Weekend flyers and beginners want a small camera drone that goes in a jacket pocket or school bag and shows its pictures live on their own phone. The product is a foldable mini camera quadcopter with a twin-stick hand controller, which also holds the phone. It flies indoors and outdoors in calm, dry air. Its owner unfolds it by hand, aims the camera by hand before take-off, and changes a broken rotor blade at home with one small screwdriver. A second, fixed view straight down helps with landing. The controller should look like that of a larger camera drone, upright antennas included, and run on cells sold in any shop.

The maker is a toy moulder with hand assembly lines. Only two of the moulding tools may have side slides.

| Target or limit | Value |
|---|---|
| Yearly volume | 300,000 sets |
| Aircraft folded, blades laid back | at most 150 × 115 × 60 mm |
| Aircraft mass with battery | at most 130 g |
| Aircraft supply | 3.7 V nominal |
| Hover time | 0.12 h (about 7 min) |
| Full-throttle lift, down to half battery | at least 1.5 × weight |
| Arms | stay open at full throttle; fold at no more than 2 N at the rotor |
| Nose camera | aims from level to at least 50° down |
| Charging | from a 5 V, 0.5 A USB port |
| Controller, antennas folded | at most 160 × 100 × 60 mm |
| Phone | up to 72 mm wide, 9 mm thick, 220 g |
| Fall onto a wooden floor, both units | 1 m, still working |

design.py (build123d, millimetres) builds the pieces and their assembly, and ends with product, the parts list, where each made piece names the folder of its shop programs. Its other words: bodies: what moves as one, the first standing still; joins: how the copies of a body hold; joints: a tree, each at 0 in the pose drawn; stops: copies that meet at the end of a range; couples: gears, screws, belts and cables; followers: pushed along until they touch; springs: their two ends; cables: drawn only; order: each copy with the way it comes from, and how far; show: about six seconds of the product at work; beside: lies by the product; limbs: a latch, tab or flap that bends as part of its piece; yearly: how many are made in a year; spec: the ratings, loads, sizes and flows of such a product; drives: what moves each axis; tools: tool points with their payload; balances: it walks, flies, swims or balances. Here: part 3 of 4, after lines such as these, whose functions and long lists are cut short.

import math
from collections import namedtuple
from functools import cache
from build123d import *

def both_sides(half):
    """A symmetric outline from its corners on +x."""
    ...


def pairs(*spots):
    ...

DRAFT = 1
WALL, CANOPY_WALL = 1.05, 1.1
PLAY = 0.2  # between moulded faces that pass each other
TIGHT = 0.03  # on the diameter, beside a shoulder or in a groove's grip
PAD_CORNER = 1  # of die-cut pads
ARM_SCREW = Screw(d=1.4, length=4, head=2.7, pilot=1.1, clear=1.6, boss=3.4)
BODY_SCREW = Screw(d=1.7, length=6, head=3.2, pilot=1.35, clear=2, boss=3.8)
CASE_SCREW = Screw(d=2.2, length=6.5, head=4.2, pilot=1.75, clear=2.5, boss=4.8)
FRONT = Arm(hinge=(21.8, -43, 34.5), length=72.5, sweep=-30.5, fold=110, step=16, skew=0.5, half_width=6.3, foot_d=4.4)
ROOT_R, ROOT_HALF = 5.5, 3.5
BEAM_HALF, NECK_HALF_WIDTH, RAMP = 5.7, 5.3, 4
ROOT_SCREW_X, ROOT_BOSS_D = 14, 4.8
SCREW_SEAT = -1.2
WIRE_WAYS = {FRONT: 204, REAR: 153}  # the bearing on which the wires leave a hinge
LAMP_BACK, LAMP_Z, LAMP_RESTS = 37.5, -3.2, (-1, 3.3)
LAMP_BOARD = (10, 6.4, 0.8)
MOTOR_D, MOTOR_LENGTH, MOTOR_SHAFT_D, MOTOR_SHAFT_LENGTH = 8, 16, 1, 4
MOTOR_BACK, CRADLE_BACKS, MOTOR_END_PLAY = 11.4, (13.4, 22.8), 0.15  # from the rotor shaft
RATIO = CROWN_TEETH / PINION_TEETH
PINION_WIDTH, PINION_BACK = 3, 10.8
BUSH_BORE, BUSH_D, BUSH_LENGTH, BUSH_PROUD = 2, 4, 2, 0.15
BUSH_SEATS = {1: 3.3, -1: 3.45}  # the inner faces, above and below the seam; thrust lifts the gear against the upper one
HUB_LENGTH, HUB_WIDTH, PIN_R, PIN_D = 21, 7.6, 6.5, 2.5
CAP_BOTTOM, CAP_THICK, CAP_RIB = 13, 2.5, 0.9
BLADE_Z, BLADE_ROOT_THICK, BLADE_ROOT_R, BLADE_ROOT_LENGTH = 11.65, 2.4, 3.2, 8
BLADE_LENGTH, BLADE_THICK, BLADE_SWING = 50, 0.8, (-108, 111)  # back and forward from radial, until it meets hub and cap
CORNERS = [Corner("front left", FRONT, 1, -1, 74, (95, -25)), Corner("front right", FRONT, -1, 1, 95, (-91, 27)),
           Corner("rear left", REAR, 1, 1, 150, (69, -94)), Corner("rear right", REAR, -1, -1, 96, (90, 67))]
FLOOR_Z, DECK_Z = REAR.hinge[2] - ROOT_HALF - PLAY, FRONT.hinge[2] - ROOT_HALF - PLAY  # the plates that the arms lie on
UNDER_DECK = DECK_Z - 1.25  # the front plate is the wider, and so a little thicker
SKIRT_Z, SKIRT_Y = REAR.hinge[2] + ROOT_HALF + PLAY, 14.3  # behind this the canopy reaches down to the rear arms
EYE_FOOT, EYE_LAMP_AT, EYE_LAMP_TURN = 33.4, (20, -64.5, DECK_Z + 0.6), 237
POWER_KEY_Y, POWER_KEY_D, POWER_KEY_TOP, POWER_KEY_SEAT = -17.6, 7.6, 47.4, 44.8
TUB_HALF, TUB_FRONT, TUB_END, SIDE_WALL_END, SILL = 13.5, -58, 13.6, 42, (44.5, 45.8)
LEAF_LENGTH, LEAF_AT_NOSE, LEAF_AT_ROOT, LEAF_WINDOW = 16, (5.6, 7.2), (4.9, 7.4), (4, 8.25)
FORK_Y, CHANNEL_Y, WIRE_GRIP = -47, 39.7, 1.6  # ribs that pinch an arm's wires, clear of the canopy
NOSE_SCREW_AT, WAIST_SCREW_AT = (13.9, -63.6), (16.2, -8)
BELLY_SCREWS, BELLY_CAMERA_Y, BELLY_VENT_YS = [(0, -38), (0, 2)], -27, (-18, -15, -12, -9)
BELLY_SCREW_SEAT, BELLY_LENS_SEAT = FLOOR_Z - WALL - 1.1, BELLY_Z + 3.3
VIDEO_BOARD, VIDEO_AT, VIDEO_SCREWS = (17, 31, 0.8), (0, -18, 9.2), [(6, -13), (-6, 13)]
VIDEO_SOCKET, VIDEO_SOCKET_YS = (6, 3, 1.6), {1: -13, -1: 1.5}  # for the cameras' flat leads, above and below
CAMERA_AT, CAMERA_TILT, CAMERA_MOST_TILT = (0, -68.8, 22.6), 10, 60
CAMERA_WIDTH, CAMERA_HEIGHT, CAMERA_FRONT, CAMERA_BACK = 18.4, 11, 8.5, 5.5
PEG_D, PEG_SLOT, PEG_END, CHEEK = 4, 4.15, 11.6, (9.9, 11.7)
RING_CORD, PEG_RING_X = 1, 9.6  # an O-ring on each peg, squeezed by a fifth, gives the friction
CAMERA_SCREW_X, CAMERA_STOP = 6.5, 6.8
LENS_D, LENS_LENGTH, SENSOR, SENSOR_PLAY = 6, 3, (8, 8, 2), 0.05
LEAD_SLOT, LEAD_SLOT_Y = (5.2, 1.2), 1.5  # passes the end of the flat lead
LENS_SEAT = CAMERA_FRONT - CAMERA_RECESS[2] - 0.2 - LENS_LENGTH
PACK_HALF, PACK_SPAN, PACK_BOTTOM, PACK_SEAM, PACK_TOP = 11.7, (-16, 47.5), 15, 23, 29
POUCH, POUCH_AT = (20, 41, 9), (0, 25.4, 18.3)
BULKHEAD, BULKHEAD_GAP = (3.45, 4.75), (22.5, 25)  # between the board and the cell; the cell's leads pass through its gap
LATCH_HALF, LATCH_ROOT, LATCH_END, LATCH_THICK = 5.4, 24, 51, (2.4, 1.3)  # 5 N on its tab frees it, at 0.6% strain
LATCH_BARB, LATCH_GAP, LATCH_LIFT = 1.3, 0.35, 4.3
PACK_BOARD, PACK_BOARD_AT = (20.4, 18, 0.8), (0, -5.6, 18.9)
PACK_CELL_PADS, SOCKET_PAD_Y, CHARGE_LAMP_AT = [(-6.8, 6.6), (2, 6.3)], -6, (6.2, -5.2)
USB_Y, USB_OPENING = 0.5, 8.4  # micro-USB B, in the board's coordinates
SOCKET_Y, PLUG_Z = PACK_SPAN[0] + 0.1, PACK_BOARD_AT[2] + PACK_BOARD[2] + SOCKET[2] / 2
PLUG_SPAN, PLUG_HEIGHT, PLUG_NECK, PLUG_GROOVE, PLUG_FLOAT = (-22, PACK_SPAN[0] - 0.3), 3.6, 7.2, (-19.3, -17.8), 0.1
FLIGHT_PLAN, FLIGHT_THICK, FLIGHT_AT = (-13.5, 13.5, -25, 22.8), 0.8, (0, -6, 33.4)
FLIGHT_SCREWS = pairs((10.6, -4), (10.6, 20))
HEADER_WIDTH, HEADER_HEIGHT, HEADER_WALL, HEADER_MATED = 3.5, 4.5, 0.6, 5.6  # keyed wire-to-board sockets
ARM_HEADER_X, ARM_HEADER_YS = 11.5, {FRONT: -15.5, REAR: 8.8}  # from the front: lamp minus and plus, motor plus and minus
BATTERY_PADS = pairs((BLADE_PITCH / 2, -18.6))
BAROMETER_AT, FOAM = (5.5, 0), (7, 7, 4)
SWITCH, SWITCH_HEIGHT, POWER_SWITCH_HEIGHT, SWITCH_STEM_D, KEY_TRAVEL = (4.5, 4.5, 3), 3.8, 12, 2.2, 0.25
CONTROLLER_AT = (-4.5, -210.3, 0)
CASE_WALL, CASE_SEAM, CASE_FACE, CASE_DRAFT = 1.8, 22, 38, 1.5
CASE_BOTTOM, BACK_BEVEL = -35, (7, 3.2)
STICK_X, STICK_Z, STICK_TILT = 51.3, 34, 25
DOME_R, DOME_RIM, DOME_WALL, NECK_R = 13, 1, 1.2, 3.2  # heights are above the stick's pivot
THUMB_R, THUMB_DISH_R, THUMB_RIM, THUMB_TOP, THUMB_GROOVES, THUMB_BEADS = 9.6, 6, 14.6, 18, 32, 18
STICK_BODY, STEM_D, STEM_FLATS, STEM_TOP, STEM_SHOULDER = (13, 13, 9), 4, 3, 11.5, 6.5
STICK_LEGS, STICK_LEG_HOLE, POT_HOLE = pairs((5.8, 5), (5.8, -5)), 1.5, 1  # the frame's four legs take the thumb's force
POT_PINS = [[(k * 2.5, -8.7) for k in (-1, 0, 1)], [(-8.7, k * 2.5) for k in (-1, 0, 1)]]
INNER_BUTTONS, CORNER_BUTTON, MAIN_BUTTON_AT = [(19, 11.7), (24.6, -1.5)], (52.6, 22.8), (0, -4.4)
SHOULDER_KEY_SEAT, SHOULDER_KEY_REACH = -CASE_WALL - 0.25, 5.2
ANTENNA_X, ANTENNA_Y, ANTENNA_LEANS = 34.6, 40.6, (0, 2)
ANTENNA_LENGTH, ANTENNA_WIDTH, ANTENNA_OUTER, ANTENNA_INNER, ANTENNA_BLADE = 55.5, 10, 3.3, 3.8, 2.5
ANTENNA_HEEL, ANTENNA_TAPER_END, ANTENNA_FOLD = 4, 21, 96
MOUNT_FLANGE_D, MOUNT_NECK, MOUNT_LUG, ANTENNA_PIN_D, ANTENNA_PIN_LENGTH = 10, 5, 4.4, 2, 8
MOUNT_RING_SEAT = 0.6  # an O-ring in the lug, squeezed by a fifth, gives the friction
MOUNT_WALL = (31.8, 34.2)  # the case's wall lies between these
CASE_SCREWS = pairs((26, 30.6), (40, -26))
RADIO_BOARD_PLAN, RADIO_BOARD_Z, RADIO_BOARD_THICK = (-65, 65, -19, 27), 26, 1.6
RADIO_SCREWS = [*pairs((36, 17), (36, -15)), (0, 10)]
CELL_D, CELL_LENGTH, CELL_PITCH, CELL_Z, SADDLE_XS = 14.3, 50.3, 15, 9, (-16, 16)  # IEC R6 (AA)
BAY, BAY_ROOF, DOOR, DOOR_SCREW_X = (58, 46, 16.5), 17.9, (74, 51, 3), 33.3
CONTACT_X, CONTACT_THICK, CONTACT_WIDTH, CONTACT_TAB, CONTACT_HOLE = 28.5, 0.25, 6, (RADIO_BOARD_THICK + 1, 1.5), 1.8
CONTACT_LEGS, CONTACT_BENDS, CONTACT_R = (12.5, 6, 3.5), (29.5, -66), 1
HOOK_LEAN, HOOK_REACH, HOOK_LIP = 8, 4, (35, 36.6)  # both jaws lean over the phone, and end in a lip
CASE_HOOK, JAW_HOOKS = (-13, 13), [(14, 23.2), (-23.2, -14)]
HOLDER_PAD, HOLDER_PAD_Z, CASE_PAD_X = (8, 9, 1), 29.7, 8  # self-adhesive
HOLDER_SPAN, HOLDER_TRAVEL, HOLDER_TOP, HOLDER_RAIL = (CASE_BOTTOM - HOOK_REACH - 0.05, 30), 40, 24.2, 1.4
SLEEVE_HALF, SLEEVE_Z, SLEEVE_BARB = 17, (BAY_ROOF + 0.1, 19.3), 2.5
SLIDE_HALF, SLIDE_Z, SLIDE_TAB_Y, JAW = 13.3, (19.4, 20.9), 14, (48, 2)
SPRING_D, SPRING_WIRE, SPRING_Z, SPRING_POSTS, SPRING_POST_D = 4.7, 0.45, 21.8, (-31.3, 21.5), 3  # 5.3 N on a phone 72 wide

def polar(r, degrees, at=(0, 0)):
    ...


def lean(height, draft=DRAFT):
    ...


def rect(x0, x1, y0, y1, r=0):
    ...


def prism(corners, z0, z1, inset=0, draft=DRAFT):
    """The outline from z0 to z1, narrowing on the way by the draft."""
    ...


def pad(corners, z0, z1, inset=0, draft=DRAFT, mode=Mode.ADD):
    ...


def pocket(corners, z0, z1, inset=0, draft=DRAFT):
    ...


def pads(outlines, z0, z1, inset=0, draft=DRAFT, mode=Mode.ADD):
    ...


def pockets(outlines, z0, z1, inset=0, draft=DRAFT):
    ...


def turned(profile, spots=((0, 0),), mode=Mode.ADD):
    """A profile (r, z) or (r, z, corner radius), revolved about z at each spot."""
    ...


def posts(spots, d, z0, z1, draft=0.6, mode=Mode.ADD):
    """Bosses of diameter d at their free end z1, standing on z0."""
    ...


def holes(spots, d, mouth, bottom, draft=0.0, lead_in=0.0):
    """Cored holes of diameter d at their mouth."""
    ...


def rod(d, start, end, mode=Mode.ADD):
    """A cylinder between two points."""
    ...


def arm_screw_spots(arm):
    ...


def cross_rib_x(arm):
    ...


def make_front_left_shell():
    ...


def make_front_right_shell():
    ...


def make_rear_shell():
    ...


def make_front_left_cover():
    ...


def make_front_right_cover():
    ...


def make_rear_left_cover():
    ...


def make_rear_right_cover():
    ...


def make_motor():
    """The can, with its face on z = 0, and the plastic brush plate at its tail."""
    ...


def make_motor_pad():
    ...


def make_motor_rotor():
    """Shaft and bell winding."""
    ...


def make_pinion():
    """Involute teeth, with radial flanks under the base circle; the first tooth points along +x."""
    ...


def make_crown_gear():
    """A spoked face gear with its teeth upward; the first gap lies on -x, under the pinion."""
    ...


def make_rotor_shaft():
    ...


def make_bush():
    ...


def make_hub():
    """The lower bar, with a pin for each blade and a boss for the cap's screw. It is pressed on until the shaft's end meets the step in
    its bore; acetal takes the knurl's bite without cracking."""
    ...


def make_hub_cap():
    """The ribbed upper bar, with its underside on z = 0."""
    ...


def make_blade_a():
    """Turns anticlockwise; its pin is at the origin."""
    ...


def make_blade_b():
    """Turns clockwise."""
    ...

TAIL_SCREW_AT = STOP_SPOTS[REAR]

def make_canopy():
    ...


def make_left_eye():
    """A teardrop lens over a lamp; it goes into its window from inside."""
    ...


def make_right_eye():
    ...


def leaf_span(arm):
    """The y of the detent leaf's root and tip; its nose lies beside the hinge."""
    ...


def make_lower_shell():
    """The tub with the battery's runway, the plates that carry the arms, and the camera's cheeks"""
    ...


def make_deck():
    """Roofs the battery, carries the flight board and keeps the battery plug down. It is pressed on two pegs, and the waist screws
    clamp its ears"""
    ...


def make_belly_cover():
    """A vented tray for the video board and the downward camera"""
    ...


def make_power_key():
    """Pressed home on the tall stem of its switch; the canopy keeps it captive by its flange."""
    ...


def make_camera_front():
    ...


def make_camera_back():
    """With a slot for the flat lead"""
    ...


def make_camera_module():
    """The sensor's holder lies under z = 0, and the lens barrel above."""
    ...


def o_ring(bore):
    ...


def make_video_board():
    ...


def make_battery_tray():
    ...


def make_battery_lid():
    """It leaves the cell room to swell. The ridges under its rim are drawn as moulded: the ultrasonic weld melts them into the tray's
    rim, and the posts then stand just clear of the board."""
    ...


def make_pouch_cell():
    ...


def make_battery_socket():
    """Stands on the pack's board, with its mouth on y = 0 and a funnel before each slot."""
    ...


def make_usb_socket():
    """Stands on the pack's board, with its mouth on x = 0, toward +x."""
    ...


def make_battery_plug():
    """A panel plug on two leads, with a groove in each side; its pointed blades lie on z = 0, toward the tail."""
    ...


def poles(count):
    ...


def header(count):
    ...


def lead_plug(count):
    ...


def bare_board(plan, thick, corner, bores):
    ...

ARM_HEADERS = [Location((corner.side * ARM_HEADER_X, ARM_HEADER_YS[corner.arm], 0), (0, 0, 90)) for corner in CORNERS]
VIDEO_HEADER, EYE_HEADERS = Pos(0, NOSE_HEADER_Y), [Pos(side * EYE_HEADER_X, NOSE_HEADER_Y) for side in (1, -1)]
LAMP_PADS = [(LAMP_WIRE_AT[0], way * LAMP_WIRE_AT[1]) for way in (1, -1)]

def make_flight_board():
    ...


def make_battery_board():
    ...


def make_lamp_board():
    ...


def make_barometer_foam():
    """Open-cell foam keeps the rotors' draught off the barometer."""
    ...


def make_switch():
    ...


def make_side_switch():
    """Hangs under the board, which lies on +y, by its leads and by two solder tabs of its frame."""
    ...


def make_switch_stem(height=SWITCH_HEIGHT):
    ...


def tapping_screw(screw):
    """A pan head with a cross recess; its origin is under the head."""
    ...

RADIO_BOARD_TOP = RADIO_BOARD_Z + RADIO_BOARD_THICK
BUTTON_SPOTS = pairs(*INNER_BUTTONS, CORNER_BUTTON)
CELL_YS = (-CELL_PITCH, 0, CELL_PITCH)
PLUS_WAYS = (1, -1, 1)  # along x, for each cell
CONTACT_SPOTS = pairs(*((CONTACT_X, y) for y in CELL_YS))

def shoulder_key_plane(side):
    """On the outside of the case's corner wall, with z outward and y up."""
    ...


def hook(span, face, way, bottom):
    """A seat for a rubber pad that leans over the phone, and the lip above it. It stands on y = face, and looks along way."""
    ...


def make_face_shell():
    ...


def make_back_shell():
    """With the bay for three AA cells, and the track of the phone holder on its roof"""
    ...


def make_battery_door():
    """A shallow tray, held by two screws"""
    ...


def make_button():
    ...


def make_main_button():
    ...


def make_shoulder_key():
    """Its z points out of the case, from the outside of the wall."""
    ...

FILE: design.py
def make_stick_unit():
    """A sprung two-axis stick with a potentiometer on two sides; its pivot is the origin"""
    base = RADIO_BOARD_TOP - STICK_Z
    apex = -STEM_D / 2 / math.sin(math.radians(STICK_TILT))
    with BuildPart() as unit:
        with Locations((0, 0, base)):
            Box(*STICK_BODY, align=(Align.CENTER, Align.CENTER, Align.MIN))
        with Locations(*(Location((*polar(STICK_BODY[0] / 2 + 1.5, turn), base), (0, 0, turn)) for turn in (180, 270))):
            Box(3, 9, 8.5, align=(Align.CENTER, Align.CENTER, Align.MIN))
        posts(STICK_LEGS, STICK_LEG_HOLE - 0.3, base, base - RADIO_BOARD_THICK - 1, draft=0)
        posts(sum(POT_PINS, []), POT_HOLE - 0.25, base, base - RADIO_BOARD_THICK - 1, draft=0)
        Sphere(3.25, mode=Mode.SUBTRACT)
        turned([(0, 0), (lean(apex, STICK_TILT), 0), (lean(4 - apex, STICK_TILT), 4), (0, 4)], mode=Mode.SUBTRACT)
    return unit.part


def stem_section(grow=0):
    with BuildSketch() as section:
        Circle(STEM_D / 2 + grow)
        Rectangle(2 * STEM_D, STEM_FLATS + 2 * grow, mode=Mode.INTERSECT)
    return Plane.XY.offset(STEM_SHOULDER) * section.sketch


def make_stick_lever():
    """The stick unit's ball and flatted stem"""
    with BuildPart() as lever:
        Sphere(3.2)
        rod(STEM_D, (0, 0, 0), (0, 0, STEM_SHOULDER))
        extrude(stem_section(), STEM_TOP - STEM_SHOULDER)
    return lever.part


def on_ball(r, x=None, z=None):
    return (x, math.sqrt(r ** 2 - x ** 2)) if z is None else (math.sqrt(r ** 2 - z ** 2), z)


def make_stick_cap():
    """A dished top with beads and a grooved skirt, on a dome that the bezel keeps captive. It is pushed onto the lever's flats."""
    edge_z, dish_z, inner_r = THUMB_TOP - 2.3, THUMB_TOP - 1.1, DOME_R - DOME_WALL
    slope = math.degrees(math.atan2(THUMB_TOP - edge_z, THUMB_R - THUMB_DISH_R))
    with BuildPart() as cap:
        with BuildSketch(Plane.XZ):
            with BuildLine():
                dish = TangentArc((0, dish_z), (THUMB_DISH_R - 0.7, THUMB_TOP), tangent=(1, 0))
                Polyline(dish @ 1, (THUMB_DISH_R, THUMB_TOP), (THUMB_R, edge_z), (THUMB_R, THUMB_RIM), (NECK_R, THUMB_RIM - 0.2),
                         on_ball(DOME_R, x=NECK_R))
                RadiusArc(on_ball(DOME_R, x=NECK_R), on_ball(DOME_R, z=DOME_RIM), DOME_R)
                Line(on_ball(DOME_R, z=DOME_RIM), on_ball(inner_r, z=DOME_RIM))
                RadiusArc(on_ball(inner_r, x=NECK_R), on_ball(inner_r, z=DOME_RIM), inner_r)
                Polyline(on_ball(inner_r, x=NECK_R), (NECK_R - 0.1, STEM_SHOULDER), (0, STEM_SHOULDER), dish @ 0)
            make_face()
        revolve(axis=Axis.Z)
        extrude(stem_section(-TIGHT / 2), STEM_TOP - STEM_SHOULDER + PLAY, mode=Mode.SUBTRACT)
        holes([(0, 0)], STEM_FLATS - 0.4, STEM_TOP, dish_z - 1.4, DRAFT)
        with BuildSketch(Plane((THUMB_DISH_R + 0.4, 0, THUMB_TOP - lean(0.4, slope)), x_dir=(0, 1, 0),
                               z_dir=Vector(1, 0, 0).rotate(Axis.Y, slope))):
            Polygon((0, -0.3), (0.55, 0.2), (-0.55, 0.2), align=None)
        groove = extrude(amount=THUMB_R - THUMB_DISH_R + 1, mode=Mode.PRIVATE)
        with PolarLocations(0, THUMB_GROOVES):
            add(groove, mode=Mode.SUBTRACT)
        turned([(0, THUMB_TOP - 0.7), (0.65, THUMB_TOP - 0.7), (0.25, THUMB_TOP + 0.15), (0, THUMB_TOP + 0.15)],
               [polar(THUMB_DISH_R - 1.2, k * 360 / THUMB_BEADS) for k in range(THUMB_BEADS)])
    return cap.part


def antenna_hollow():
    """The fork's gap and the pocket in the thick root, which one side core forms."""
    def hollow(x0, y0, y1, half):
        return Solid.make_loft([Wire.make_polygon([(x, y, z) for y, z, _ in rect(y0 - grow, y1 + grow, -half - grow, half + grow)])
                                for x, grow in ((x0, 0), (-12, lean(x0 + 12, 0.6)))], ruled=True)

    return [hollow(ANTENNA_OUTER + 1, -6, 4.3, MOUNT_LUG / 2 + 0.1),
            hollow(ANTENNA_OUTER - ANTENNA_BLADE, 5.8, ANTENNA_TAPER_END - 5, ANTENNA_WIDTH / 2 - 1.4)]


def make_antenna():
    """A flat dummy on a forked root. Its pin is on z, and +x is the outer side, whose square heel stops it upright."""
    blade_x = ANTENNA_OUTER - ANTENNA_BLADE
    outline = [(ANTENNA_OUTER, -ANTENNA_HEEL, 0.6), (ANTENNA_OUTER, ANTENNA_LENGTH), (blade_x, ANTENNA_LENGTH),
               (blade_x, ANTENNA_TAPER_END, 10), (-ANTENNA_INNER, 2.5, 8), (-ANTENNA_INNER, -ANTENNA_INNER + 0.1, ANTENNA_INNER)]
    with BuildPart() as antenna:
        for up in (1, -1):
            pad(outline, 0, up * ANTENNA_WIDTH / 2)
            pocket(rect(-1.3, ANTENNA_OUTER + 1, -0.8, 0.9, 0.7), up * ANTENNA_WIDTH / 2, up * (ANTENNA_WIDTH / 2 - 1))
        with BuildSketch(Plane.YZ):
            Polygon(*((ANTENNA_LENGTH + y, z) for y, z in ((-4, 6), (1, 6), (1, -6), (-4, -6), (0.1, -2), (0.1, 2))), align=None)
        extrude(amount=6, both=True, mode=Mode.SUBTRACT)
        add(antenna_hollow(), mode=Mode.SUBTRACT)
        rod(ANTENNA_PIN_D + 0.15, (0, 0, -ANTENNA_WIDTH), (0, 0, ANTENNA_WIDTH), Mode.SUBTRACT)
    return antenna.part


def make_antenna_mount():
    """A lug on a round base, with a square neck that the two shells close on. Its pin is on z."""
    inner, outer = (y - ANTENNA_Y for y in MOUNT_WALL)
    base_top = -ANTENNA_HEEL
    with BuildPart() as mount:
        with BuildSketch(Plane.YZ):
            Polygon((outer, 0), (base_top, 0), (base_top - 0.1, MOUNT_FLANGE_D / 2), (outer + 0.1, MOUNT_FLANGE_D / 2), align=None)
        revolve(axis=Axis.Y)
        for up in (1, -1):
            pad(rect(-MOUNT_NECK / 2, MOUNT_NECK / 2, inner - 0.5, outer + 0.5), 0, up * MOUNT_NECK / 2)
            pad(rect(-4, 4, inner - 1.4, inner), 0, up * 3.5)
            pocket(rect(-1.2, 1.2, inner + 0.1, outer - 0.1), up * MOUNT_NECK / 2, up * 0.7)
            pad([(-2.8, base_top - 0.5), (2.8, base_top - 0.5), (2.8, 2.8, 2.7), (-2.8, 2.8, 2.7)], 0, up * MOUNT_LUG / 2)
        holes([(0, 0)], ANTENNA_PIN_D - TIGHT, MOUNT_LUG / 2, -MOUNT_LUG / 2)
        holes([(0, 0)], ANTENNA_PIN_D + 2.4 * RING_CORD, MOUNT_LUG / 2, MOUNT_LUG / 2 - MOUNT_RING_SEAT)
    return mount.part


def make_antenna_pin():
    """A grooved pin to ISO 8742: its middle bites in the mount's lug, and the fork turns on its ends"""
    with BuildPart() as pin:
        Cylinder(ANTENNA_PIN_D / 2, ANTENNA_PIN_LENGTH)
        chamfer(pin.edges().filter_by(GeomType.CIRCLE), 0.2)
    return pin.part


def sleeve_tunnels():
    """The rooms under the sleeve's lips, in which the slide's tabs run. They are cored through the floor."""
    ahead = SLIDE_TAB_Y - HOLDER_TRAVEL - 0.05
    return [prism(rect(side * SLIDE_HALF, side * (SLEEVE_HALF - HOLDER_RAIL + 0.05), ahead, SLIDE_TAB_Y), SLEEVE_Z[0], SLIDE_Z[1] + PLAY,
                  draft=0.6) for side in (1, -1)]


def make_holder_sleeve():
    """A channel that runs out of the case until its barbs meet the wall. The slide's tabs drop in behind its lips"""
    (bottom, floor), mouth, end = SLEEVE_Z, HOLDER_SPAN[0] + PLAY, HOLDER_SPAN[1]
    barb, notch = CASE_BOTTOM + CASE_WALL + HOLDER_TRAVEL + 0.1, SPRING_POSTS[1] - SPRING_POST_D / 2 - 0.05
    with BuildPart() as sleeve:
        pad(both_sides([(SLEEVE_HALF, mouth), (SLEEVE_HALF, barb), (SLEEVE_HALF + SLEEVE_BARB, barb), (SLEEVE_HALF + SLEEVE_BARB, end, 1),
                        (2, end, 0.5), (2, notch, 0.5)]), bottom, floor)
        pads([rect(side * (SLEEVE_HALF - HOLDER_RAIL), side * (SLEEVE_HALF - 0.05), mouth + 0.03, end - 0.1) for side in (1, -1)], floor,
             HOLDER_TOP, draft=0.6)
        pads([rect(side * (SLIDE_HALF + PLAY), side * (SLEEVE_HALF - 0.5), SLIDE_TAB_Y - HOLDER_TRAVEL - 2.5, SLIDE_TAB_Y - 0.3)
              for side in (1, -1)], floor, SLIDE_Z[1] + PLAY + 1.2, draft=0.6)
        add(sleeve_tunnels(), mode=Mode.SUBTRACT)
    return sleeve.part

def make_holder_slide():
    """A fork with a hooked jaw, which the spring draws shut on the phone"""
    (bottom, plate), (mouth, end), (jaw_width, jaw_thick) = SLIDE_Z, HOLDER_SPAN, JAW
    tab, crotch = SLEEVE_HALF - HOLDER_RAIL - PLAY, SPRING_POSTS[0] + SPRING_POST_D / 2 + 0.1
    with BuildPart() as slide:
        leg = [(SLIDE_HALF, mouth - 1), (SLIDE_HALF, SLIDE_TAB_Y), (tab, SLIDE_TAB_Y), (tab, end, 1), (5, end, 1), (5, crotch, 2)]
        pad(both_sides(leg), bottom, plate)
        pads([rect(side * (SLIDE_HALF - HOLDER_RAIL), side * (SLIDE_HALF - 0.05), mouth - 1, end - 0.1) for side in (1, -1)],
             plate, HOLDER_TOP)
        pad(rect(-jaw_width / 2, jaw_width / 2, mouth - jaw_thick, mouth, 0.7), bottom, HOOK_LIP[1], draft=0.6)
        add([hook(span, mouth, 1, bottom) for span in JAW_HOOKS])
        posts([(0, SPRING_POSTS[0])], SPRING_POST_D - 0.08, plate, HOLDER_TOP)
    return slide.part


def make_holder_pad():
    with BuildPart() as rubber:
        with BuildSketch():
            RectangleRounded(*HOLDER_PAD[:2], PAD_CORNER)
        extrude(amount=HOLDER_PAD[2])
    return rubber.part


SPRING_LENGTH = SPRING_POSTS[1] - SPRING_POSTS[0] - SPRING_POST_D


def make_holder_spring():
    """Hooked over a post at each end"""
    with BuildPart() as spring:
        Cylinder(SPRING_D / 2, SPRING_LENGTH, align=(Align.CENTER, Align.CENTER, Align.MIN))
        Hole(SPRING_D / 2 - SPRING_WIRE)
    return spring.part


def make_cell_contact():
    """A leaf spring that hangs from the board by its solder tab. x runs from the tab's tip, and z toward the cell"""
    with BuildPart() as contact:
        with BuildSketch(Plane.XZ):
            with BuildLine():
                path = Line((0, CONTACT_THICK / 2), (CONTACT_LEGS[0], CONTACT_THICK / 2))
                for leg, bend in zip(CONTACT_LEGS[1:], CONTACT_BENDS):
                    path = JernArc(path @ 1, path % 1, CONTACT_R + CONTACT_THICK / 2, bend)
                    path = Line(path @ 1, path @ 1 + (path % 1) * leg)
            trace(line_width=CONTACT_THICK)
        extrude(amount=CONTACT_WIDTH / 2, both=True)
        pockets([rect(-1, CONTACT_TAB[0], side * CONTACT_TAB[1] / 2, side * CONTACT_WIDTH, 0.3) for side in (1, -1)], -1, 1, draft=0)
    return contact.part


def under_stick(side, spots):
    return [(side * STICK_X + x, y) for x, y in spots]


def make_radio_board():
    sticks = [(under_stick(side, spots), d) for side in (1, -1) for spots, d in ((STICK_LEGS, STICK_LEG_HOLE), (sum(POT_PINS, []), POT_HOLE))]
    return bare_board(RADIO_BOARD_PLAN, RADIO_BOARD_THICK, 4, [(RADIO_SCREWS, BODY_SCREW.clear), (CONTACT_SPOTS, CONTACT_HOLE), *sticks])


def make_aa_cell():
    with BuildPart() as cell:
        turned([(0, 0), (CELL_D / 2, 0, 0.45), (CELL_D / 2, CELL_LENGTH - 1.2, 0.45), (2.55, CELL_LENGTH - 1.2), (2.55, CELL_LENGTH),
                (0, CELL_LENGTH)])
    return cell.part


# ---- Where everything lies

FLIP = Rot(180, 0, 0)
CAMERA = Location(CAMERA_AT) * Rot(90 + CAMERA_TILT, 0, 0)
FLIGHT, PACK, VIDEO, CONTROLLER = Location(FLIGHT_AT), Location(PACK_BOARD_AT), Location(VIDEO_AT), Location(CONTROLLER_AT)
FLIGHT_TOP = FLIGHT_AT[2] + FLIGHT_THICK
ON_FLIGHT = FLIGHT * Pos(0, 0, FLIGHT_THICK)
BODY_SCREW_SEATS = [*((x, y, UNDER_DECK) for x, y in pairs(NOSE_SCREW_AT, WAIST_SCREW_AT)),
                    *((x, y, SKIRT_Z - 1.5) for x, y in pairs(TAIL_SCREW_AT))]


def bearing(corner):
    return corner.arm.sweep if corner.side > 0 else 180 - corner.arm.sweep


def on_arm(corner):
    x, y, z = corner.arm.hinge
    return Location((corner.side * x, y, z), (0, 0, bearing(corner)))


def on_pod(corner):
    return on_arm(corner) * Pos(corner.arm.length, 0, 0)


def on_hub(corner):
    return on_pod(corner) * Rot(0, 0, corner.hub - bearing(corner))


def on_motor(corner, back=MOTOR_BACK):
    return on_pod(corner) * Pos(-back, 0, 0) * Rot(0, 90, 0)


def on_blade(corner, k):
    return on_hub(corner) * Rot(0, 0, 180 * k) * Pos(PIN_R, 0, BLADE_Z) * Rot(0, 0, corner.lags[k])


def on_arm_lamp(corner):
    return on_pod(corner) * Pos(-LAMP_BACK, 0, LAMP_Z)


def on_eye_lamp(side):
    return Location((side * EYE_LAMP_AT[0], *EYE_LAMP_AT[1:]), (0, 0, 270 + side * (EYE_LAMP_TURN - 270)))


def on_stick(side):
    return CONTROLLER * Pos(side * STICK_X, 0, STICK_Z)


def on_mount(side):
    return CONTROLLER * Pos(side * ANTENNA_X, ANTENNA_Y, CASE_SEAM)


def on_shoulder_key(side):
    return CONTROLLER * shoulder_key_plane(side).location


def on_contact(x, y):
    inward = -math.copysign(1, x)
    return CONTROLLER * Plane((x - inward * CONTACT_THICK / 2, y, RADIO_BOARD_TOP + 1), x_dir=(0, 0, -1), z_dir=(inward, 0, 0)).location


def on_hook(x, face, way):
    """In the middle of a holder pad's seat, with z out of it."""
    out = 0.1 + lean(HOLDER_PAD_Z - HOLDER_TOP - PLAY, HOOK_LEAN)
    return CONTROLLER * Plane((x, face + way * out, HOLDER_PAD_Z), x_dir=(1, 0, 0), z_dir=(0, way, -lean(1, HOOK_LEAN))).location


def point(frame, x=0, y=0, z=0):
    return [round(v, 3) for v in (frame * Pos(x, y, z)).position]


def heading(frame, x=0, y=0, z=1):
    return [round(v, 4) for v in ((frame * Pos(x, y, z)).position - frame.position).normalized()]


ARM_SCREW_FRAMES = [on_arm(corner) * Pos(x, y, SCREW_SEAT) * FLIP for corner in CORNERS for x, y in arm_screw_spots(corner.arm)]
CELL_FRAMES = [CONTROLLER * Pos(0, y, CELL_Z) * Rot(0, 90 * plus, 0) * Pos(0, 0, -CELL_LENGTH / 2) for y, plus in zip(CELL_YS, PLUS_WAYS)]
PAD_FRAMES = [*(on_hook(x, CASE_BOTTOM, -1) for x in (CASE_PAD_X, -CASE_PAD_X)), *(on_hook(sum(span) / 2, HOLDER_SPAN[0], 1) for span in JAW_HOOKS)]
LEAD_FRAMES, EYE_FRAMES = ([ON_FLIGHT * frame for frame in frames] for frames in ([*ARM_HEADERS, VIDEO_HEADER], EYE_HEADERS))
POWER_SWITCH_FRAME = Pos(0, POWER_KEY_Y, FLIGHT_TOP)
SWITCH_FRAMES = [CONTROLLER * Pos(x, y, RADIO_BOARD_TOP) for x, y in [*BUTTON_SPOTS, MAIN_BUTTON_AT]]
SIDE_SWITCH_FRAMES = [on_shoulder_key(side) * Pos(0, 0, -SHOULDER_KEY_REACH - SWITCH_HEIGHT) for side in (1, -1)]

if __name__ == "__main__":
    rear_shell, motor, motor_rotor, motor_pad = make_rear_shell(), make_motor(), make_motor_rotor(), make_motor_pad()
    pinion, crown_gear, rotor_shaft, bush = make_pinion(), make_crown_gear(), make_rotor_shaft(), make_bush()
    hub, hub_cap, blade_a, blade_b = make_hub(), make_hub_cap(), make_blade_a(), make_blade_b()
    lamp_board, camera_module, switch, switch_stem = make_lamp_board(), make_camera_module(), make_switch(), make_switch_stem()
    small_screw, body_screw, case_screw = (tapping_screw(screw) for screw in (ARM_SCREW, BODY_SCREW, CASE_SCREW))
    button, shoulder_key, stick_unit, stick_lever = make_button(), make_shoulder_key(), make_stick_unit(), make_stick_lever()
    stick_cap, antenna, antenna_mount = make_stick_cap(), make_antenna(), make_antenna_mount()
    camera_ring, antenna_ring = o_ring(PEG_D), o_ring(ANTENNA_PIN_D)
    antenna_pin, cell_contact, aa_cell = make_antenna_pin(), make_cell_contact(), make_aa_cell()
    lead_socket, eye_socket, four_pole_plug, eye_plug = header(4), header(2), lead_plug(4), lead_plug(2)
    side_switch, holder_pad = make_side_switch(), make_holder_pad()
    assembly = Compound(children=[
        Location() * make_lower_shell(),  # Lower shell-1
        Location() * make_canopy(),  # Canopy-1
        Location() * make_left_eye(),  # Left eye-1
        Location() * make_right_eye(),  # Right eye-1
        Pos(0, POWER_KEY_Y, 0) * make_power_key(),  # Power key-1
        Location() * make_deck(),  # Deck-1
        Location() * make_belly_cover(),  # Belly cover-1
        *[Location(seat) * FLIP * body_screw for seat in BODY_SCREW_SEATS],  # Body screw
        *[Pos(x, y, BELLY_SCREW_SEAT) * FLIP * body_screw for x, y in BELLY_SCREWS],  # Belly screw
        FLIGHT * make_flight_board(),  # Flight board-1
        ON_FLIGHT * Pos(*BAROMETER_AT) * make_barometer_foam(),  # Barometer foam-1
        POWER_SWITCH_FRAME * switch,  # Power switch-1
        POWER_SWITCH_FRAME * make_switch_stem(POWER_SWITCH_HEIGHT),  # Power switch stem-1
        *[frame * lead_socket for frame in LEAD_FRAMES],  # Lead socket
        *[frame * four_pole_plug for frame in LEAD_FRAMES],  # Lead plug
        *[frame * eye_socket for frame in EYE_FRAMES],  # Eye socket
        *[frame * eye_plug for frame in EYE_FRAMES],  # Eye plug
        Pos(0, 0, PLUG_Z) * make_battery_plug(),  # Battery plug-1
        *[ON_FLIGHT * Pos(x, y) * small_screw for x, y in FLIGHT_SCREWS],  # Flight board screw
        VIDEO * make_video_board(),  # Video board-1
        *[VIDEO * Pos(x, y, VIDEO_BOARD[2]) * small_screw for x, y in VIDEO_SCREWS],  # Video board screw
        CAMERA * make_camera_front(),  # Camera front-1
        CAMERA * make_camera_back(),  # Camera back-1
        CAMERA * Pos(0, 0, LENS_SEAT) * camera_module,  # Camera module-1
        Pos(0, BELLY_CAMERA_Y, BELLY_LENS_SEAT) * FLIP * camera_module,  # Camera module-2
        *[CAMERA * Pos(x, y, SCREW_SEAT) * FLIP * small_screw for x, y in pairs((CAMERA_SCREW_X, 0))],  # Camera screw
        *[CAMERA * Pos(x, y, 0) * Rot(0, 90, 0) * camera_ring for x, y in pairs((PEG_RING_X, 0))],  # Camera ring
        Location() * make_battery_tray(),  # Battery tray-1
        Location() * make_battery_lid(),  # Battery lid-1
        Location(POUCH_AT) * make_pouch_cell(),  # Pouch cell-1
        PACK * make_battery_board(),  # Battery board-1
        Pos(0, SOCKET_Y, PACK_BOARD_AT[2] + PACK_BOARD[2]) * make_battery_socket(),  # Battery socket-1
        PACK * Pos(PACK_HALF - 0.3, USB_Y, PACK_BOARD[2]) * make_usb_socket(),  # USB socket-1
        on_arm(CORNERS[0]) * make_front_left_shell(),  # Front left shell-1
        on_arm(CORNERS[1]) * make_front_right_shell(),  # Front right shell-1
        *[on_arm(corner) * rear_shell for corner in CORNERS[2:]],  # Rear shell
        on_arm(CORNERS[0]) * make_front_left_cover(),  # Front left cover-1
        on_arm(CORNERS[1]) * make_front_right_cover(),  # Front right cover-1
        on_arm(CORNERS[2]) * make_rear_left_cover(),  # Rear left cover-1
        on_arm(CORNERS[3]) * make_rear_right_cover(),  # Rear right cover-1
        *[frame * small_screw for frame in ARM_SCREW_FRAMES],  # Arm screw
        *[frame * lamp_board for frame in [*map(on_arm_lamp, CORNERS), *map(on_eye_lamp, (1, -1))]],  # Lamp board
        *[on_motor(corner) * motor for corner in CORNERS],  # Motor
        *[on_motor(corner) * motor_rotor for corner in CORNERS],  # Motor rotor
        *[on_pod(corner) * Pos(-sum(CRADLE_BACKS) / 2, 0, WALL - BEAM_HALF) * motor_pad for corner in CORNERS],  # Motor pad
        *[on_motor(corner, PINION_BACK) * pinion for corner in CORNERS],  # Pinion
        *[on_pod(corner) * crown_gear for corner in CORNERS],  # Crown gear
        *[on_pod(corner) * rotor_shaft for corner in CORNERS],  # Rotor shaft
        *[on_pod(corner) * Pos(0, 0, z) * bush for z in (-BUSH_SEATS[-1] - BUSH_LENGTH, BUSH_SEATS[1]) for corner in CORNERS],  # Bush
        *[on_hub(corner) * hub for corner in CORNERS],  # Hub
        *[on_hub(corner) * Pos(0, 0, CAP_BOTTOM) * hub_cap for corner in CORNERS],  # Hub cap
        *[on_hub(corner) * Pos(0, 0, CAP_BOTTOM + WALL) * small_screw for corner in CORNERS],  # Hub screw
        *[on_blade(corner, k) * blade_a for corner in CORNERS if corner.sense > 0 for k in (0, 1)],  # Blade A
        *[on_blade(corner, k) * blade_b for corner in CORNERS if corner.sense < 0 for k in (0, 1)],  # Blade B
        *[frame * switch for frame in SWITCH_FRAMES],  # Switch
        *[frame * switch_stem for frame in SWITCH_FRAMES],  # Switch stem
        CONTROLLER * make_back_shell(),  # Back shell-1
        CONTROLLER * make_face_shell(),  # Face shell-1
        CONTROLLER * make_battery_door(),  # Battery door-1
        *[CONTROLLER * Pos(x, y, CASE_SEAM - 2) * FLIP * case_screw for x, y in CASE_SCREWS],  # Case screw
        *[CONTROLLER * Pos(x, y, 1.7) * FLIP * body_screw for x, y in pairs((DOOR_SCREW_X, 0))],  # Door screw
        CONTROLLER * Pos(0, 0, RADIO_BOARD_Z) * make_radio_board(),  # Radio board-1
        *[CONTROLLER * Pos(x, y, RADIO_BOARD_Z) * FLIP * body_screw for x, y in RADIO_SCREWS],  # Radio board screw
        *[on_contact(x, y) * cell_contact for x, y in CONTACT_SPOTS],  # Cell contact
        *[frame * aa_cell for frame in CELL_FRAMES],  # AA cell
        *[CONTROLLER * Pos(x, y, 0) * button for x, y in BUTTON_SPOTS],  # Button
        CONTROLLER * Pos(*MAIN_BUTTON_AT, 0) * make_main_button(),  # Main button-1
        *[on_shoulder_key(side) * shoulder_key for side in (1, -1)],  # Shoulder key
        *[frame * side_switch for frame in SIDE_SWITCH_FRAMES],  # Side switch
        *[frame * switch_stem for frame in SIDE_SWITCH_FRAMES],  # Side switch stem
        *[on_stick(side) * stick_unit for side in (1, -1)],  # Stick unit
        *[on_stick(side) * stick_lever for side in (1, -1)],  # Stick lever
        *[on_stick(side) * stick_cap for side in (1, -1)],  # Stick cap
        *[on_mount(side) * antenna_mount for side in (1, -1)],  # Antenna mount
        *[on_mount(side) * Rot(0, 90 - 90 * side, 0) * Rot(0, 0, tilt) * antenna for side, tilt in zip((1, -1), ANTENNA_LEANS)],  # Antenna
        *[on_mount(side) * antenna_pin for side in (1, -1)],  # Antenna pin
        *[on_mount(side) * Pos(0, 0, MOUNT_LUG / 2 - MOUNT_RING_SEAT + 0.35) * antenna_ring for side in (1, -1)],  # Antenna ring
        CONTROLLER * make_holder_sleeve(),  # Holder sleeve-1
        CONTROLLER * make_holder_slide(),  # Holder slide-1
        *[frame * holder_pad for frame in PAD_FRAMES],  # Holder pad
        CONTROLLER * Pos(0, SPRING_POSTS[1] - SPRING_POST_D / 2, SPRING_Z) * Rot(90, 0, 0) * make_holder_spring(),  # Holder spring-1
    ])


# ---- The product

UP, DOWN = [0, 0, 1], [0, 0, -1]
BLACK, FROSTED, YELLOW = "#1c1c1c plastic", "#e6dfdf plastic", "#c8b220 plastic"
MOTOR_RPM, GEAR_EFFICIENCY = 45000, 0.85
MOTOR_RATED, MOTOR_STALL = 0.001, 0.004  # N m at 1.7 A, and at the 6.5 A that the pack gives in a stall
MOTOR_NAME = "coreless brushed motor 816 with knurled shaft, 3.7 V, 45000 rpm at 1.7 A; two CW (red, blue), two CCW (white, black)"
STICK_NAME = "two-axis thumb stick, 2 x 10 kOhm, spring centred"
SWITCH_NAME = "tactile switch 4.5 x 4.5 x 3.8, 12 V 50 mA, spring return"
POWER_SWITCH_NAME = "tactile switch 4.5 x 4.5 x 12, 12 V 50 mA, spring return"
SIDE_SWITCH_NAME = "right-angle tactile switch 4.5 x 4.5 with solder tabs, 12 V 50 mA, spring return"
LAMP_WIRE_D, MOTOR_WIRE_D, BATTERY_WIRE_D = 0.6, 0.9, 1.5  # over 0.05, 0.13 and 0.5 mm2 of copper


def made(material, finish, *names, **more):
    return {name: {"folder": name.lower().replace(" ", "_"), "material": material, "finish": finish, **more} for name in names}


def screws(screw, *names):
    return {name: {"bought": f"TAPPING {screw.d}x{screw.length}"} for name in names}


def bought(name, material, finish, grams):
    return {"bought": name, "material": material, "finish": finish, "grams": grams}


def copies(piece, *numbers):
    return [f"{piece}-{n}" for n in numbers]


def put(names, way=UP, travel=30):
    return {"put": [names] if isinstance(names, str) else names, "from": way, "travel": travel}


def first(*names):
    return {"put": list(names)}


def group(name, *steps):
    return {"group": name, "steps": list(steps)}


def joint(name, kind, on, frame, axis=(0, 0, 1), **more):
    return {"name": name, "type": kind, "on": on, "moves": name, "at": point(frame), "axis": heading(frame, *axis), **more}


def via(body, frame, at, way):
    return [body, point(frame, *at), heading(frame, *way)]


def wire(colour, *through, d=LAMP_WIRE_D):
    return {"d": d, "finish": f"{colour} plastic", "through": list(through)}


def stowed(corner):
    """Rotor and blade angles at which both blades lie back along their arm, splayed a little away from the body."""
    outward = -math.copysign(14, corner.arm.fold) * corner.side
    hub_turn = (bearing(corner) + 90 - outward - corner.hub) * corner.sense
    return {f"{corner.name} rotor": hub_turn % 360, f"{corner.name} blade 1": 90 - corner.lags[0],
            f"{corner.name} blade 2": -90 - corner.lags[1]}


def into_plug(frame, count, k):
    return via("body", frame, (*poles(count)[k], HEADER_MATED), DOWN)


def arm_wires(corner):
    """Two motor wires and two lamp wires: along the arm, across its hinge and out of the slot, through the grip, and up to their plug."""
    arm, name, frame, side = corner.arm, f"{corner.name} arm", on_arm(corner), corner.side
    world, (x, y, z), plug = Location(), corner.arm.hinge, LEAD_FRAMES[CORNERS.index(corner)]
    # A clockwise motor, seen from its shaft, has red (plus) and blue leads; the crown under its pinion turns the rotor anticlockwise
    colours = ("red", "blue", "yellow", "green") if corner.sense > 0 else ("white", "black", "yellow", "green")
    slot = Location((side * x, y, z), (0, 0, 90 + side * (WIRE_WAYS[arm] - 90)))
    wires = []
    for k, (colour, pole) in enumerate(zip(colours, (2, 3, 1, 0))):
        way, is_lamp = (-1) ** k, k > 1
        # The bundle is two abreast and two high, with the lamp's wires on top
        abreast, high, pole_y = 0.45 * way * side, 0.5 + 0.8 * is_lamp, point(plug, *poles(4)[pole])[1]
        if is_lamp:
            start = via(name, on_arm_lamp(corner), (*LAMP_PADS[k - 2], LAMP_BOARD[2]), (-1, 0, 0.8))
        else:
            start = via(name, on_motor(corner), (0, way, -MOTOR_LENGTH), (0, 0, -1))
        along = [via(name, frame, (cross_rib_x(arm) - 2, way * (1 + 0.8 * is_lamp), high), (-1, 0, 0)),
                 via(name, frame, (ROOT_SCREW_X, way * 3, high), (-1, 0, 0)),
                 via(name, frame, (4.5, way * 0.5, high), (-1, 0, 0)),
                 via("body", slot, (ROOT_R - 1, -way * 0.45, high), (1, 0, 0))]
        if arm is FRONT:
            over = [via("body", world, (side * (TUB_HALF - 0.5), FORK_Y + 0.8 * abreast, z + high), (-side, 0, 0)),
                    via("body", world, (side * (8 + abreast), -41, z + 2.5 + high), (0, 1, 0.5)),
                    via("body", world, (side * (ARM_HEADER_X + abreast), pole_y - 3.5, FLIGHT_TOP + HEADER_MATED + 2.5 + 0.4 * pole), (0, 1, 0))]
        else:
            over = [via("body", world, (side * (TUB_HALF + 1.7 - 0.8 * is_lamp), CHANNEL_Y + 0.8 * abreast, SKIRT_Z + 2), UP),
                    via("body", world, (side * (TUB_HALF + 1.6 - 0.8 * is_lamp), CHANNEL_Y - 0.5 + abreast, SKIRT_Z + 6), (0, -0.3, 1)),
                    via("body", world, (side * (TUB_HALF + 1.5 - 0.8 * is_lamp), 27 + abreast, 30), (0, -1, 0.9)),
                    via("body", world, (side * (ARM_HEADER_X + abreast), pole_y + 3.5, FLIGHT_TOP + HEADER_MATED + 3.6 - 0.3 * pole), (0, -1, 0))]
        wires.append(wire(colour, start, *along, *over, into_plug(plug, 4, pole), d=LAMP_WIRE_D if is_lamp else MOTOR_WIRE_D))
    return wires


def body_wires():
    world, wires, plug_top = Location(), [], FLIGHT_TOP + HEADER_MATED
    for side, plug in zip((1, -1), EYE_FRAMES):
        for k, colour in enumerate(("yellow", "green")):
            (x, y, _), abreast = point(plug, *poles(2)[k]), 0.7 * side * (0.5 - k)
            wires.append(wire(colour, via("body", on_eye_lamp(side), (*LAMP_PADS[k], LAMP_BOARD[2]), (-1, -0.6 * side, 0.4)),
                              via("body", world, (side * (19.7 - abreast), -57.3, DECK_Z + 1.9), (-0.4 * side, 1, 0)),
                              via("body", world, (side * 16.5, -52.5 - abreast, DECK_Z + 6), (-side, 0.3, 0.4)),
                              via("body", world, (x, -45, plug_top + 1), (0, 1, 0.3)),
                              via("body", world, (x, y - 3, plug_top + 2.5), (0, 1, 0)), into_plug(plug, 2, k)))
    # The video board's lead comes up through the hatch and round the flight board's nose
    for k, colour in enumerate(("red", "black", "white", "blue")):
        x, y, _ = point(LEAD_FRAMES[-1], *poles(4)[k])
        wires.append(wire(colour, via("body", VIDEO, (x / 1.5 - 5.5, -10.5, VIDEO_BOARD[2]), UP),
                          via("body", world, (x / 2 - 4.5, -40, 24), (0, -0.3, 1)), via("body", world, (x, y - 7, plug_top - 1), (0, 0.3, 1)),
                          via("body", world, (x, y - 3, plug_top + 2.8), (0, 1, 0)), into_plug(LEAD_FRAMES[-1], 4, k)))
    # The nose camera's lead has a loop in the bow, long enough to be plugged in below the open hatch
    socket = {up: VIDEO * Pos(0, y - VIDEO_SOCKET[1] / 2, up * VIDEO_SOCKET[2] / 2 + (up > 0) * VIDEO_BOARD[2]) for up, y in VIDEO_SOCKET_YS.items()}
    wires.append(wire("black", via("camera", CAMERA, (0, LEAD_SLOT_Y, LENS_SEAT - SENSOR[2]), DOWN),
                      via("camera", CAMERA, (0, LEAD_SLOT_Y, -CAMERA_BACK), DOWN),
                      via("body", world, (0, TUB_FRONT - 2, DECK_Z - 1), UP), via("body", world, (0, TUB_FRONT + 2, DECK_Z + 3), (0, 1, 0)),
                      via("body", world, (1, TUB_FRONT + 6, 25), DOWN), via("body", world, (1.5, TUB_FRONT + 10, 20), (0, 1, 0)),
                      via("body", world, (2, TUB_FRONT + 16, 29), (0, 1, 0)), via("body", world, (2, TUB_FRONT + 20, 23), DOWN),
                      via("body", world, (1, TUB_FRONT + 19.5, 15.5), DOWN), via("body", socket[1], (0, 0, 0), (0, 1, -0.5)), d=0.3))
    wires.append(wire("black", via("body", world, (0, BELLY_CAMERA_Y + SENSOR[1] / 2, BELLY_LENS_SEAT + 1.6), (0, 1, 0)),
                      via("body", socket[-1], (0, 0, 0), (0, 1, 0)), d=0.3))
    for colour, (x, y) in zip(("red", "black"), BATTERY_PADS):
        wires.append(wire(colour, via("body", world, (x, PLUG_SPAN[0], PLUG_Z), (0, -1, 0)),
                          via("body", world, (x, PLUG_SPAN[0] - 4.5, PLUG_Z + 4.5), UP), via("body", FLIGHT, (x, y, 0), UP), d=BATTERY_WIRE_D))
    for colour, (x, y) in zip(("black", "red"), PACK_CELL_PADS):
        wires.append(wire(colour, via("battery", world, (x, POUCH_AT[1] - POUCH[1] / 2, sum(BULKHEAD_GAP) / 2), (0, -1, 0)),
                          via("battery", PACK, (x, y, PACK_BOARD[2]), DOWN), d=BATTERY_WIRE_D))
    return wires


bodies, joins, joints, stops, couples, drives, limbs, followers, order = {"body": []}, [], [], [], [], [], [], [], []

for n, corner in enumerate(CORNERS, 1):
    arm, side, title = corner.arm, corner.side, corner.name.capitalize()
    arm_name, rotor, spindle, leaf = (f"{corner.name} {part}" for part in ("arm", "rotor", "motor", "detent"))
    shell, cover = f"{title} shell-1" if arm is FRONT else f"Rear shell-{n - 2}", f"{title} cover-1"
    place = [c for c in CORNERS if c.sense == corner.sense].index(corner)
    blades = copies("Blade A" if corner.sense > 0 else "Blade B", 2 * place + 1, 2 * place + 2)
    arm_screws = copies("Arm screw", 3 * n - 2, 3 * n - 1, 3 * n)
    can, winding, pinion_n, gear, shaft = (f"{piece}-{n}" for piece in ("Motor", "Motor rotor", "Pinion", "Crown gear", "Rotor shaft"))
    hub_n, cap, cap_screw, lamp, rubber = (f"{piece}-{n}" for piece in ("Hub", "Hub cap", "Hub screw", "Lamp board", "Motor pad"))
    lower_bush, upper_bush = copies("Bush", n, n + 4)
    bodies |= {arm_name: [shell, cover, can, rubber, lamp, lower_bush, upper_bush, *arm_screws], spindle: [winding, pinion_n],
               rotor: [shaft, gear, hub_n, cap, cap_screw],
               f"{corner.name} blade 1": blades[:1], f"{corner.name} blade 2": blades[1:]}
    joins += [[lower_bush, cover, "press"], [upper_bush, shell, "press"], [lamp, cover, "glue"], [rubber, cover, "glue"],
              [pinion_n, winding, "press"], [gear, shaft, "press"], [hub_n, shaft, "press"]]
    joints += [joint(arm_name, "hinge", "body", on_arm(corner), (0, 0, side * arm.fold), range=[0, abs(arm.fold)], after=stowed(corner),
                     holds_by=["Lower shell-1", cover]),
               joint(rotor, "hinge", arm_name, on_pod(corner), (0, 0, corner.sense)),
               joint(spindle, "hinge", arm_name, on_motor(corner)),
               *(joint(f"{corner.name} blade {k + 1}", "hinge", rotor, on_blade(corner, k),
                       range=sorted(corner.sense * end - corner.lags[k] for end in BLADE_SWING),
                       after={f"{corner.name} blade {2 - k}": -corner.lags[1 - k]}, holds_by="load") for k in (0, 1))]
    stops += [{"joint": arm_name, "at": at, "between": [cover, "Lower shell-1"]} for at in (0, abs(arm.fold))]
    couples.append({"follows": spindle, "drive": rotor, "ratio": -RATIO * corner.sense, "between": [pinion_n, gear]})
    drives.append({"joint": rotor, "by": [can, winding], "rated": round(MOTOR_RATED * RATIO * GEAR_EFFICIENCY, 4),
                   "peak": round(MOTOR_STALL * RATIO * GEAR_EFFICIENCY, 4), "speed": 6 * MOTOR_RPM / RATIO})
    (x, _, z), (root_y, tip) = arm.hinge, leaf_span(arm)
    xs = sorted(side * (x - off) for off in (LEAF_WINDOW[0] + 0.42, LEAF_WINDOW[1] - 0.42))
    # The leaf is drawn as it leaves the mould; fitted, it stands aside by its preload
    limbs.append({"name": leaf, "of": "Lower shell-1", "box": [[xs[0], root_y + 0.45, z - 5.2], [xs[1], tip + 0.3, z + 0.2]],
                  "at": [side * (x - sum(LEAF_AT_ROOT) / 2), root_y, z - 2.5], "axis": [0, 0, side], "range": [0, 3.5]})
    followers.append({"joint": leaf, "between": [leaf, cover], "toward": -1})
    # The hub is pressed on while the arm is open, with an anvil under the shaft's collar
    order += [group(f"{corner.name} shaft", first(shaft), put(gear, UP, 15)),
              group(spindle, first(can, winding), put(pinion_n, heading(on_motor(corner)), 6)),
              group(f"{corner.name} cover", first(cover), put([lower_bush, lamp, rubber], UP, 10)),
              group(arm_name, first(shell), put(upper_bush, DOWN, 10), put(f"@{spindle}", DOWN, 10), put(f"@{corner.name} shaft", DOWN, 18),
                    put(hub_n, UP, 6), put(f"@{corner.name} cover", DOWN, 15), put(arm_screws, DOWN, 10),
                    *(put(blade, UP, 10) for blade in blades), put(cap, UP, 5), put(cap_screw, UP, 6))]

# Camera and battery
bodies |= {"camera": ["Camera front-1", "Camera back-1", "Camera module-1", *copies("Camera screw", 1, 2), *copies("Camera ring", 1, 2)],
           "battery": ["Battery tray-1", "Battery lid-1", "Pouch cell-1", "Battery board-1", "Battery socket-1", "USB socket-1"]}
joints += [joint("camera", "hinge", "body", CAMERA, (1, 0, 0), range=[-CAMERA_TILT, CAMERA_MOST_TILT - CAMERA_TILT],
                 holds_by=["Camera ring-1", "Lower shell-1"]),
           joint("battery", "slide", "body", PACK, (0, 1, 0), range=[0, 66], comes_out=True, after={"battery latch": LATCH_LIFT})]
stops += [{"joint": "camera", "at": -CAMERA_TILT, "between": ["Camera front-1", "Canopy-1"]},
          {"joint": "camera", "at": CAMERA_MOST_TILT - CAMERA_TILT, "between": ["Camera back-1", "Lower shell-1"]},
          {"joint": "battery", "at": 0, "between": ["Battery tray-1", "Lower shell-1"]}]

limbs.append({"name": "battery latch", "of": "Battery tray-1",
              "box": [[-LATCH_HALF - 0.3, LATCH_ROOT, PACK_BOTTOM - LATCH_BARB - 0.3],
                      [LATCH_HALF + 0.3, LATCH_END + 0.5, PACK_BOTTOM + LATCH_THICK[0] + 0.3]],
              "at": [0, LATCH_ROOT, PACK_BOTTOM + LATCH_THICK[0] / 2], "axis": [1, 0, 0], "range": [0, LATCH_LIFT]})
sockets = [*copies("Lead socket", *range(1, 6)), *copies("Eye socket", 1, 2)]
plugs = [name.replace("socket", "plug") for name in sockets]
joins += [*([name, "Flight board-1", "solder"] for name in sockets), *([*pair, "press"] for pair in zip(plugs, sockets))]
joins += [["Left eye-1", "Canopy-1", "glue"], ["Right eye-1", "Canopy-1", "glue"],
          ["Lamp board-5", "Lower shell-1", "glue"], ["Lamp board-6", "Lower shell-1", "glue"],
          ["Camera module-1", "Camera front-1", "glue"], ["Camera module-2", "Belly cover-1", "glue"],
          ["Barometer foam-1", "Flight board-1", "glue"], ["Deck-1", "Lower shell-1", "press"],
          ["Power switch-1", "Flight board-1", "solder"], ["Power key-1", "Power switch stem-1", "press"],
          ["Battery socket-1", "Battery board-1", "solder"], ["USB socket-1", "Battery board-1", "solder"],
          ["Pouch cell-1", "Battery tray-1", "glue"], ["Battery lid-1", "Battery tray-1", "weld"]]

key_names = ["power key", "take-off key", "landing key", "forward trim key", "back trim key", "right trim key", "left trim key",
             "controller power key", "flip key", "speed key"]
key_caps = ["Power key-1", *copies("Button", 2, 4, 1, 3, 5, 6), "Main button-1", *copies("Shoulder key", 1, 2)]
key_switches = [("Power switch", 1, POWER_SWITCH_FRAME), *(("Switch", n, SWITCH_FRAMES[n - 1]) for n in (2, 4, 1, 3, 5, 6, 7)),
                *(("Side switch", n, SIDE_SWITCH_FRAMES[n - 1]) for n in (1, 2))]
for name, key_cap, (piece, n, frame) in zip(key_names, key_caps, key_switches):
    bodies[name] = [key_cap, f"{piece} stem-{n}"]
    joints.append(joint(name, "slide", "body", frame, DOWN, range=[0, KEY_TRAVEL], holds_by=[f"{piece}-{n}", f"{piece} stem-{n}"]))

# Controller: sticks, antennas and phone holder
for n, (hand, side) in enumerate((("right", 1), ("left", -1)), 1):
    stick, aerial, upright = f"{hand} stick", f"{hand} antenna", -ANTENNA_LEANS[n - 1]
    bodies |= {stick: [f"Stick lever-{n}", f"Stick cap-{n}"], aerial: [f"Antenna-{n}"]}
    joins += [[f"Stick cap-{n}", f"Stick lever-{n}", "press"], [f"Antenna pin-{n}", f"Antenna mount-{n}", "press"],
              [f"Stick unit-{n}", "Radio board-1", "solder"], [f"Side switch-{n}", "Radio board-1", "solder"]]
    joints += [joint(stick, "ball", "body", on_stick(side), range=[-STICK_TILT, STICK_TILT],
                     holds_by=[f"Stick unit-{n}", f"Stick lever-{n}"]),
               joint(aerial, "hinge", "body", on_mount(side), (0, 0, side), range=[upright, upright + ANTENNA_FOLD],
                     holds_by=[f"Antenna ring-{n}", f"Antenna-{n}"])]
    order.append(group(aerial, first(f"Antenna mount-{n}"), put(f"Antenna ring-{n}", UP, 4), put(f"Antenna-{n}", [0, 1, 0], 10),
                       put(f"Antenna pin-{n}", UP, 12)))
joins += [[name, "Radio board-1", "solder"] for name in copies("Switch", *range(1, 8)) + copies("Cell contact", *range(1, 7))]
for name, on in (("holder sleeve", "body"), ("holder slide", "holder sleeve")):
    bodies[name] = [f"{name.capitalize()}-1"]
    joints.append(joint(name, "slide", on, CONTROLLER * Pos(0, CASE_BOTTOM, SPRING_Z), (0, -1, 0), range=[0, HOLDER_TRAVEL]))
holder_pads = copies("Holder pad", 1, 2, 3, 4)
bodies["holder slide"] += holder_pads[2:]
joins += [[name, "Face shell-1" if k < 2 else "Holder slide-1", "glue"] for k, name in enumerate(holder_pads)]

order += [
    group("camera", first("Camera front-1"),
          *(put(names, heading(CAMERA, *DOWN), 12) for names in ("Camera module-1", "Camera back-1", copies("Camera screw", 1, 2))),
          put("Camera ring-1", [1, 0, 0], 5), put("Camera ring-2", [-1, 0, 0], 5)),
    group("flight board", first("Flight board-1"), put(["Power switch-1", "Power switch stem-1"], UP, 5), put(sockets, UP, 5),
          put("Barometer foam-1", UP, 5), put("Power key-1", UP, 5)),
    group("canopy", first("Canopy-1"), put(["Left eye-1", "Right eye-1"], DOWN, 35)),
    group("belly", first("Belly cover-1"), put("Camera module-2", UP, 8), put("Video board-1", UP, 5),
          put(copies("Video board screw", 1, 2), UP, 6)),
    group("battery board", first("Battery board-1"), put("Battery socket-1", UP, 5), put("USB socket-1", UP, 5)),
    group("battery", first("Battery tray-1"), put("@battery board", UP, 10), put("Pouch cell-1", UP, 10), put("Battery lid-1", UP, 12)),
    first("Lower shell-1"),
    # The belly goes on while the hull is open, so that its leads can be reached from both sides
    put("@camera"), put("@belly", DOWN, 15), put(copies("Belly screw", 1, 2), DOWN, 10),
    put("Battery plug-1"),
    *(put(f"@{corner.name} arm", UP, 45) for corner in reversed(CORNERS)),
    put(["Deck-1", *copies("Lamp board", 5, 6)]),
    put("@flight board"), put(copies("Flight board screw", 1, 2, 3, 4)), put(plugs, UP, 8),
    put("@canopy", UP, 45), put(copies("Body screw", *range(1, 7)), DOWN),
    put("@battery", [0, 1, 0], 70),
    group("radio board", first("Radio board-1"), *(put([f"Switch-{n}", f"Switch stem-{n}"], UP, 6) for n in range(1, 8)),
          *(put([f"Side switch-{n}", f"Side switch stem-{n}"], DOWN, 6) for n in (1, 2)),
          *(put([f"Stick unit-{n}", f"Stick lever-{n}"], UP, 6) for n in (1, 2)),
          put(copies("Stick cap", 1, 2), UP, 15), put(copies("Cell contact", *range(1, 7)), DOWN, 6)),
    group("face", first("Face shell-1"), put([*copies("Button", *range(1, 7)), "Main button-1"], DOWN, 20), put("@radio board", DOWN),
          put(copies("Radio board screw", *range(1, 6)), DOWN, 20), put(holder_pads[:2], [0, -1, 0], 6)),
    group("slide", first("Holder slide-1"), put(holder_pads[2:], [0, 1, 0], 6)),
    group("holder", first("Holder sleeve-1"), put("@slide", UP, 10)),
    group("controller", first("Back shell-1"), put("@holder", UP, 10), put("Holder spring-1", UP, 10),
          put("@right antenna", UP, 12), put("@left antenna", UP, 12), put(copies("Shoulder key", 1, 2), UP, 12),
          put("@face"), put(copies("Case screw", 1, 2, 3, 4), DOWN),
          put(copies("AA cell", 1, 2, 3), DOWN, 20), put("Battery door-1", DOWN, 6), put(copies("Door screw", 1, 2), DOWN, 10)),
    put("@controller", UP, 50)]


def every(part, value):
    return {f"{corner.name} {part}": value for corner in CORNERS}


spread = {f"{corner.name} blade {k + 1}": -lag for corner in CORNERS for k, lag in enumerate(corner.lags)}
parked = {name: angle + 2160 * name.endswith("rotor") for corner in CORNERS for name, angle in stowed(corner).items()}

product = {
    "name": "Foldable mini camera quadcopter with hand controller",
    "yearly": 300000,
    "pieces": {
        **made("ABS", YELLOW, "Canopy", "Power key"),
        **made("PC", "#2a2a2e plastic", "Left eye", "Right eye"),
        **made("ABS", FROSTED, "Front left shell", "Front right shell", "Rear shell", "Front left cover", "Front right cover",
               "Rear left cover", "Rear right cover"),
        **made("ABS", BLACK, "Lower shell", "Deck", "Belly cover", "Camera front", "Camera back", "Battery tray", "Battery lid",
               "Hub cap", "Back shell", "Face shell", "Battery door", "Button", "Main button", "Shoulder key",
               "Stick cap", "Antenna", "Antenna mount", "Holder sleeve", "Holder slide"),
        **made("PP", BLACK, "Blade A", "Blade B"),
        **made("PA6", "white plastic", "Pinion"),
        **made("acetal (POM)", "white plastic", "Crown gear"),
        **made("acetal (POM)", BLACK, "Hub"),
        **made("bolt steel 23MnB4", "blackened steel", "Rotor shaft"),
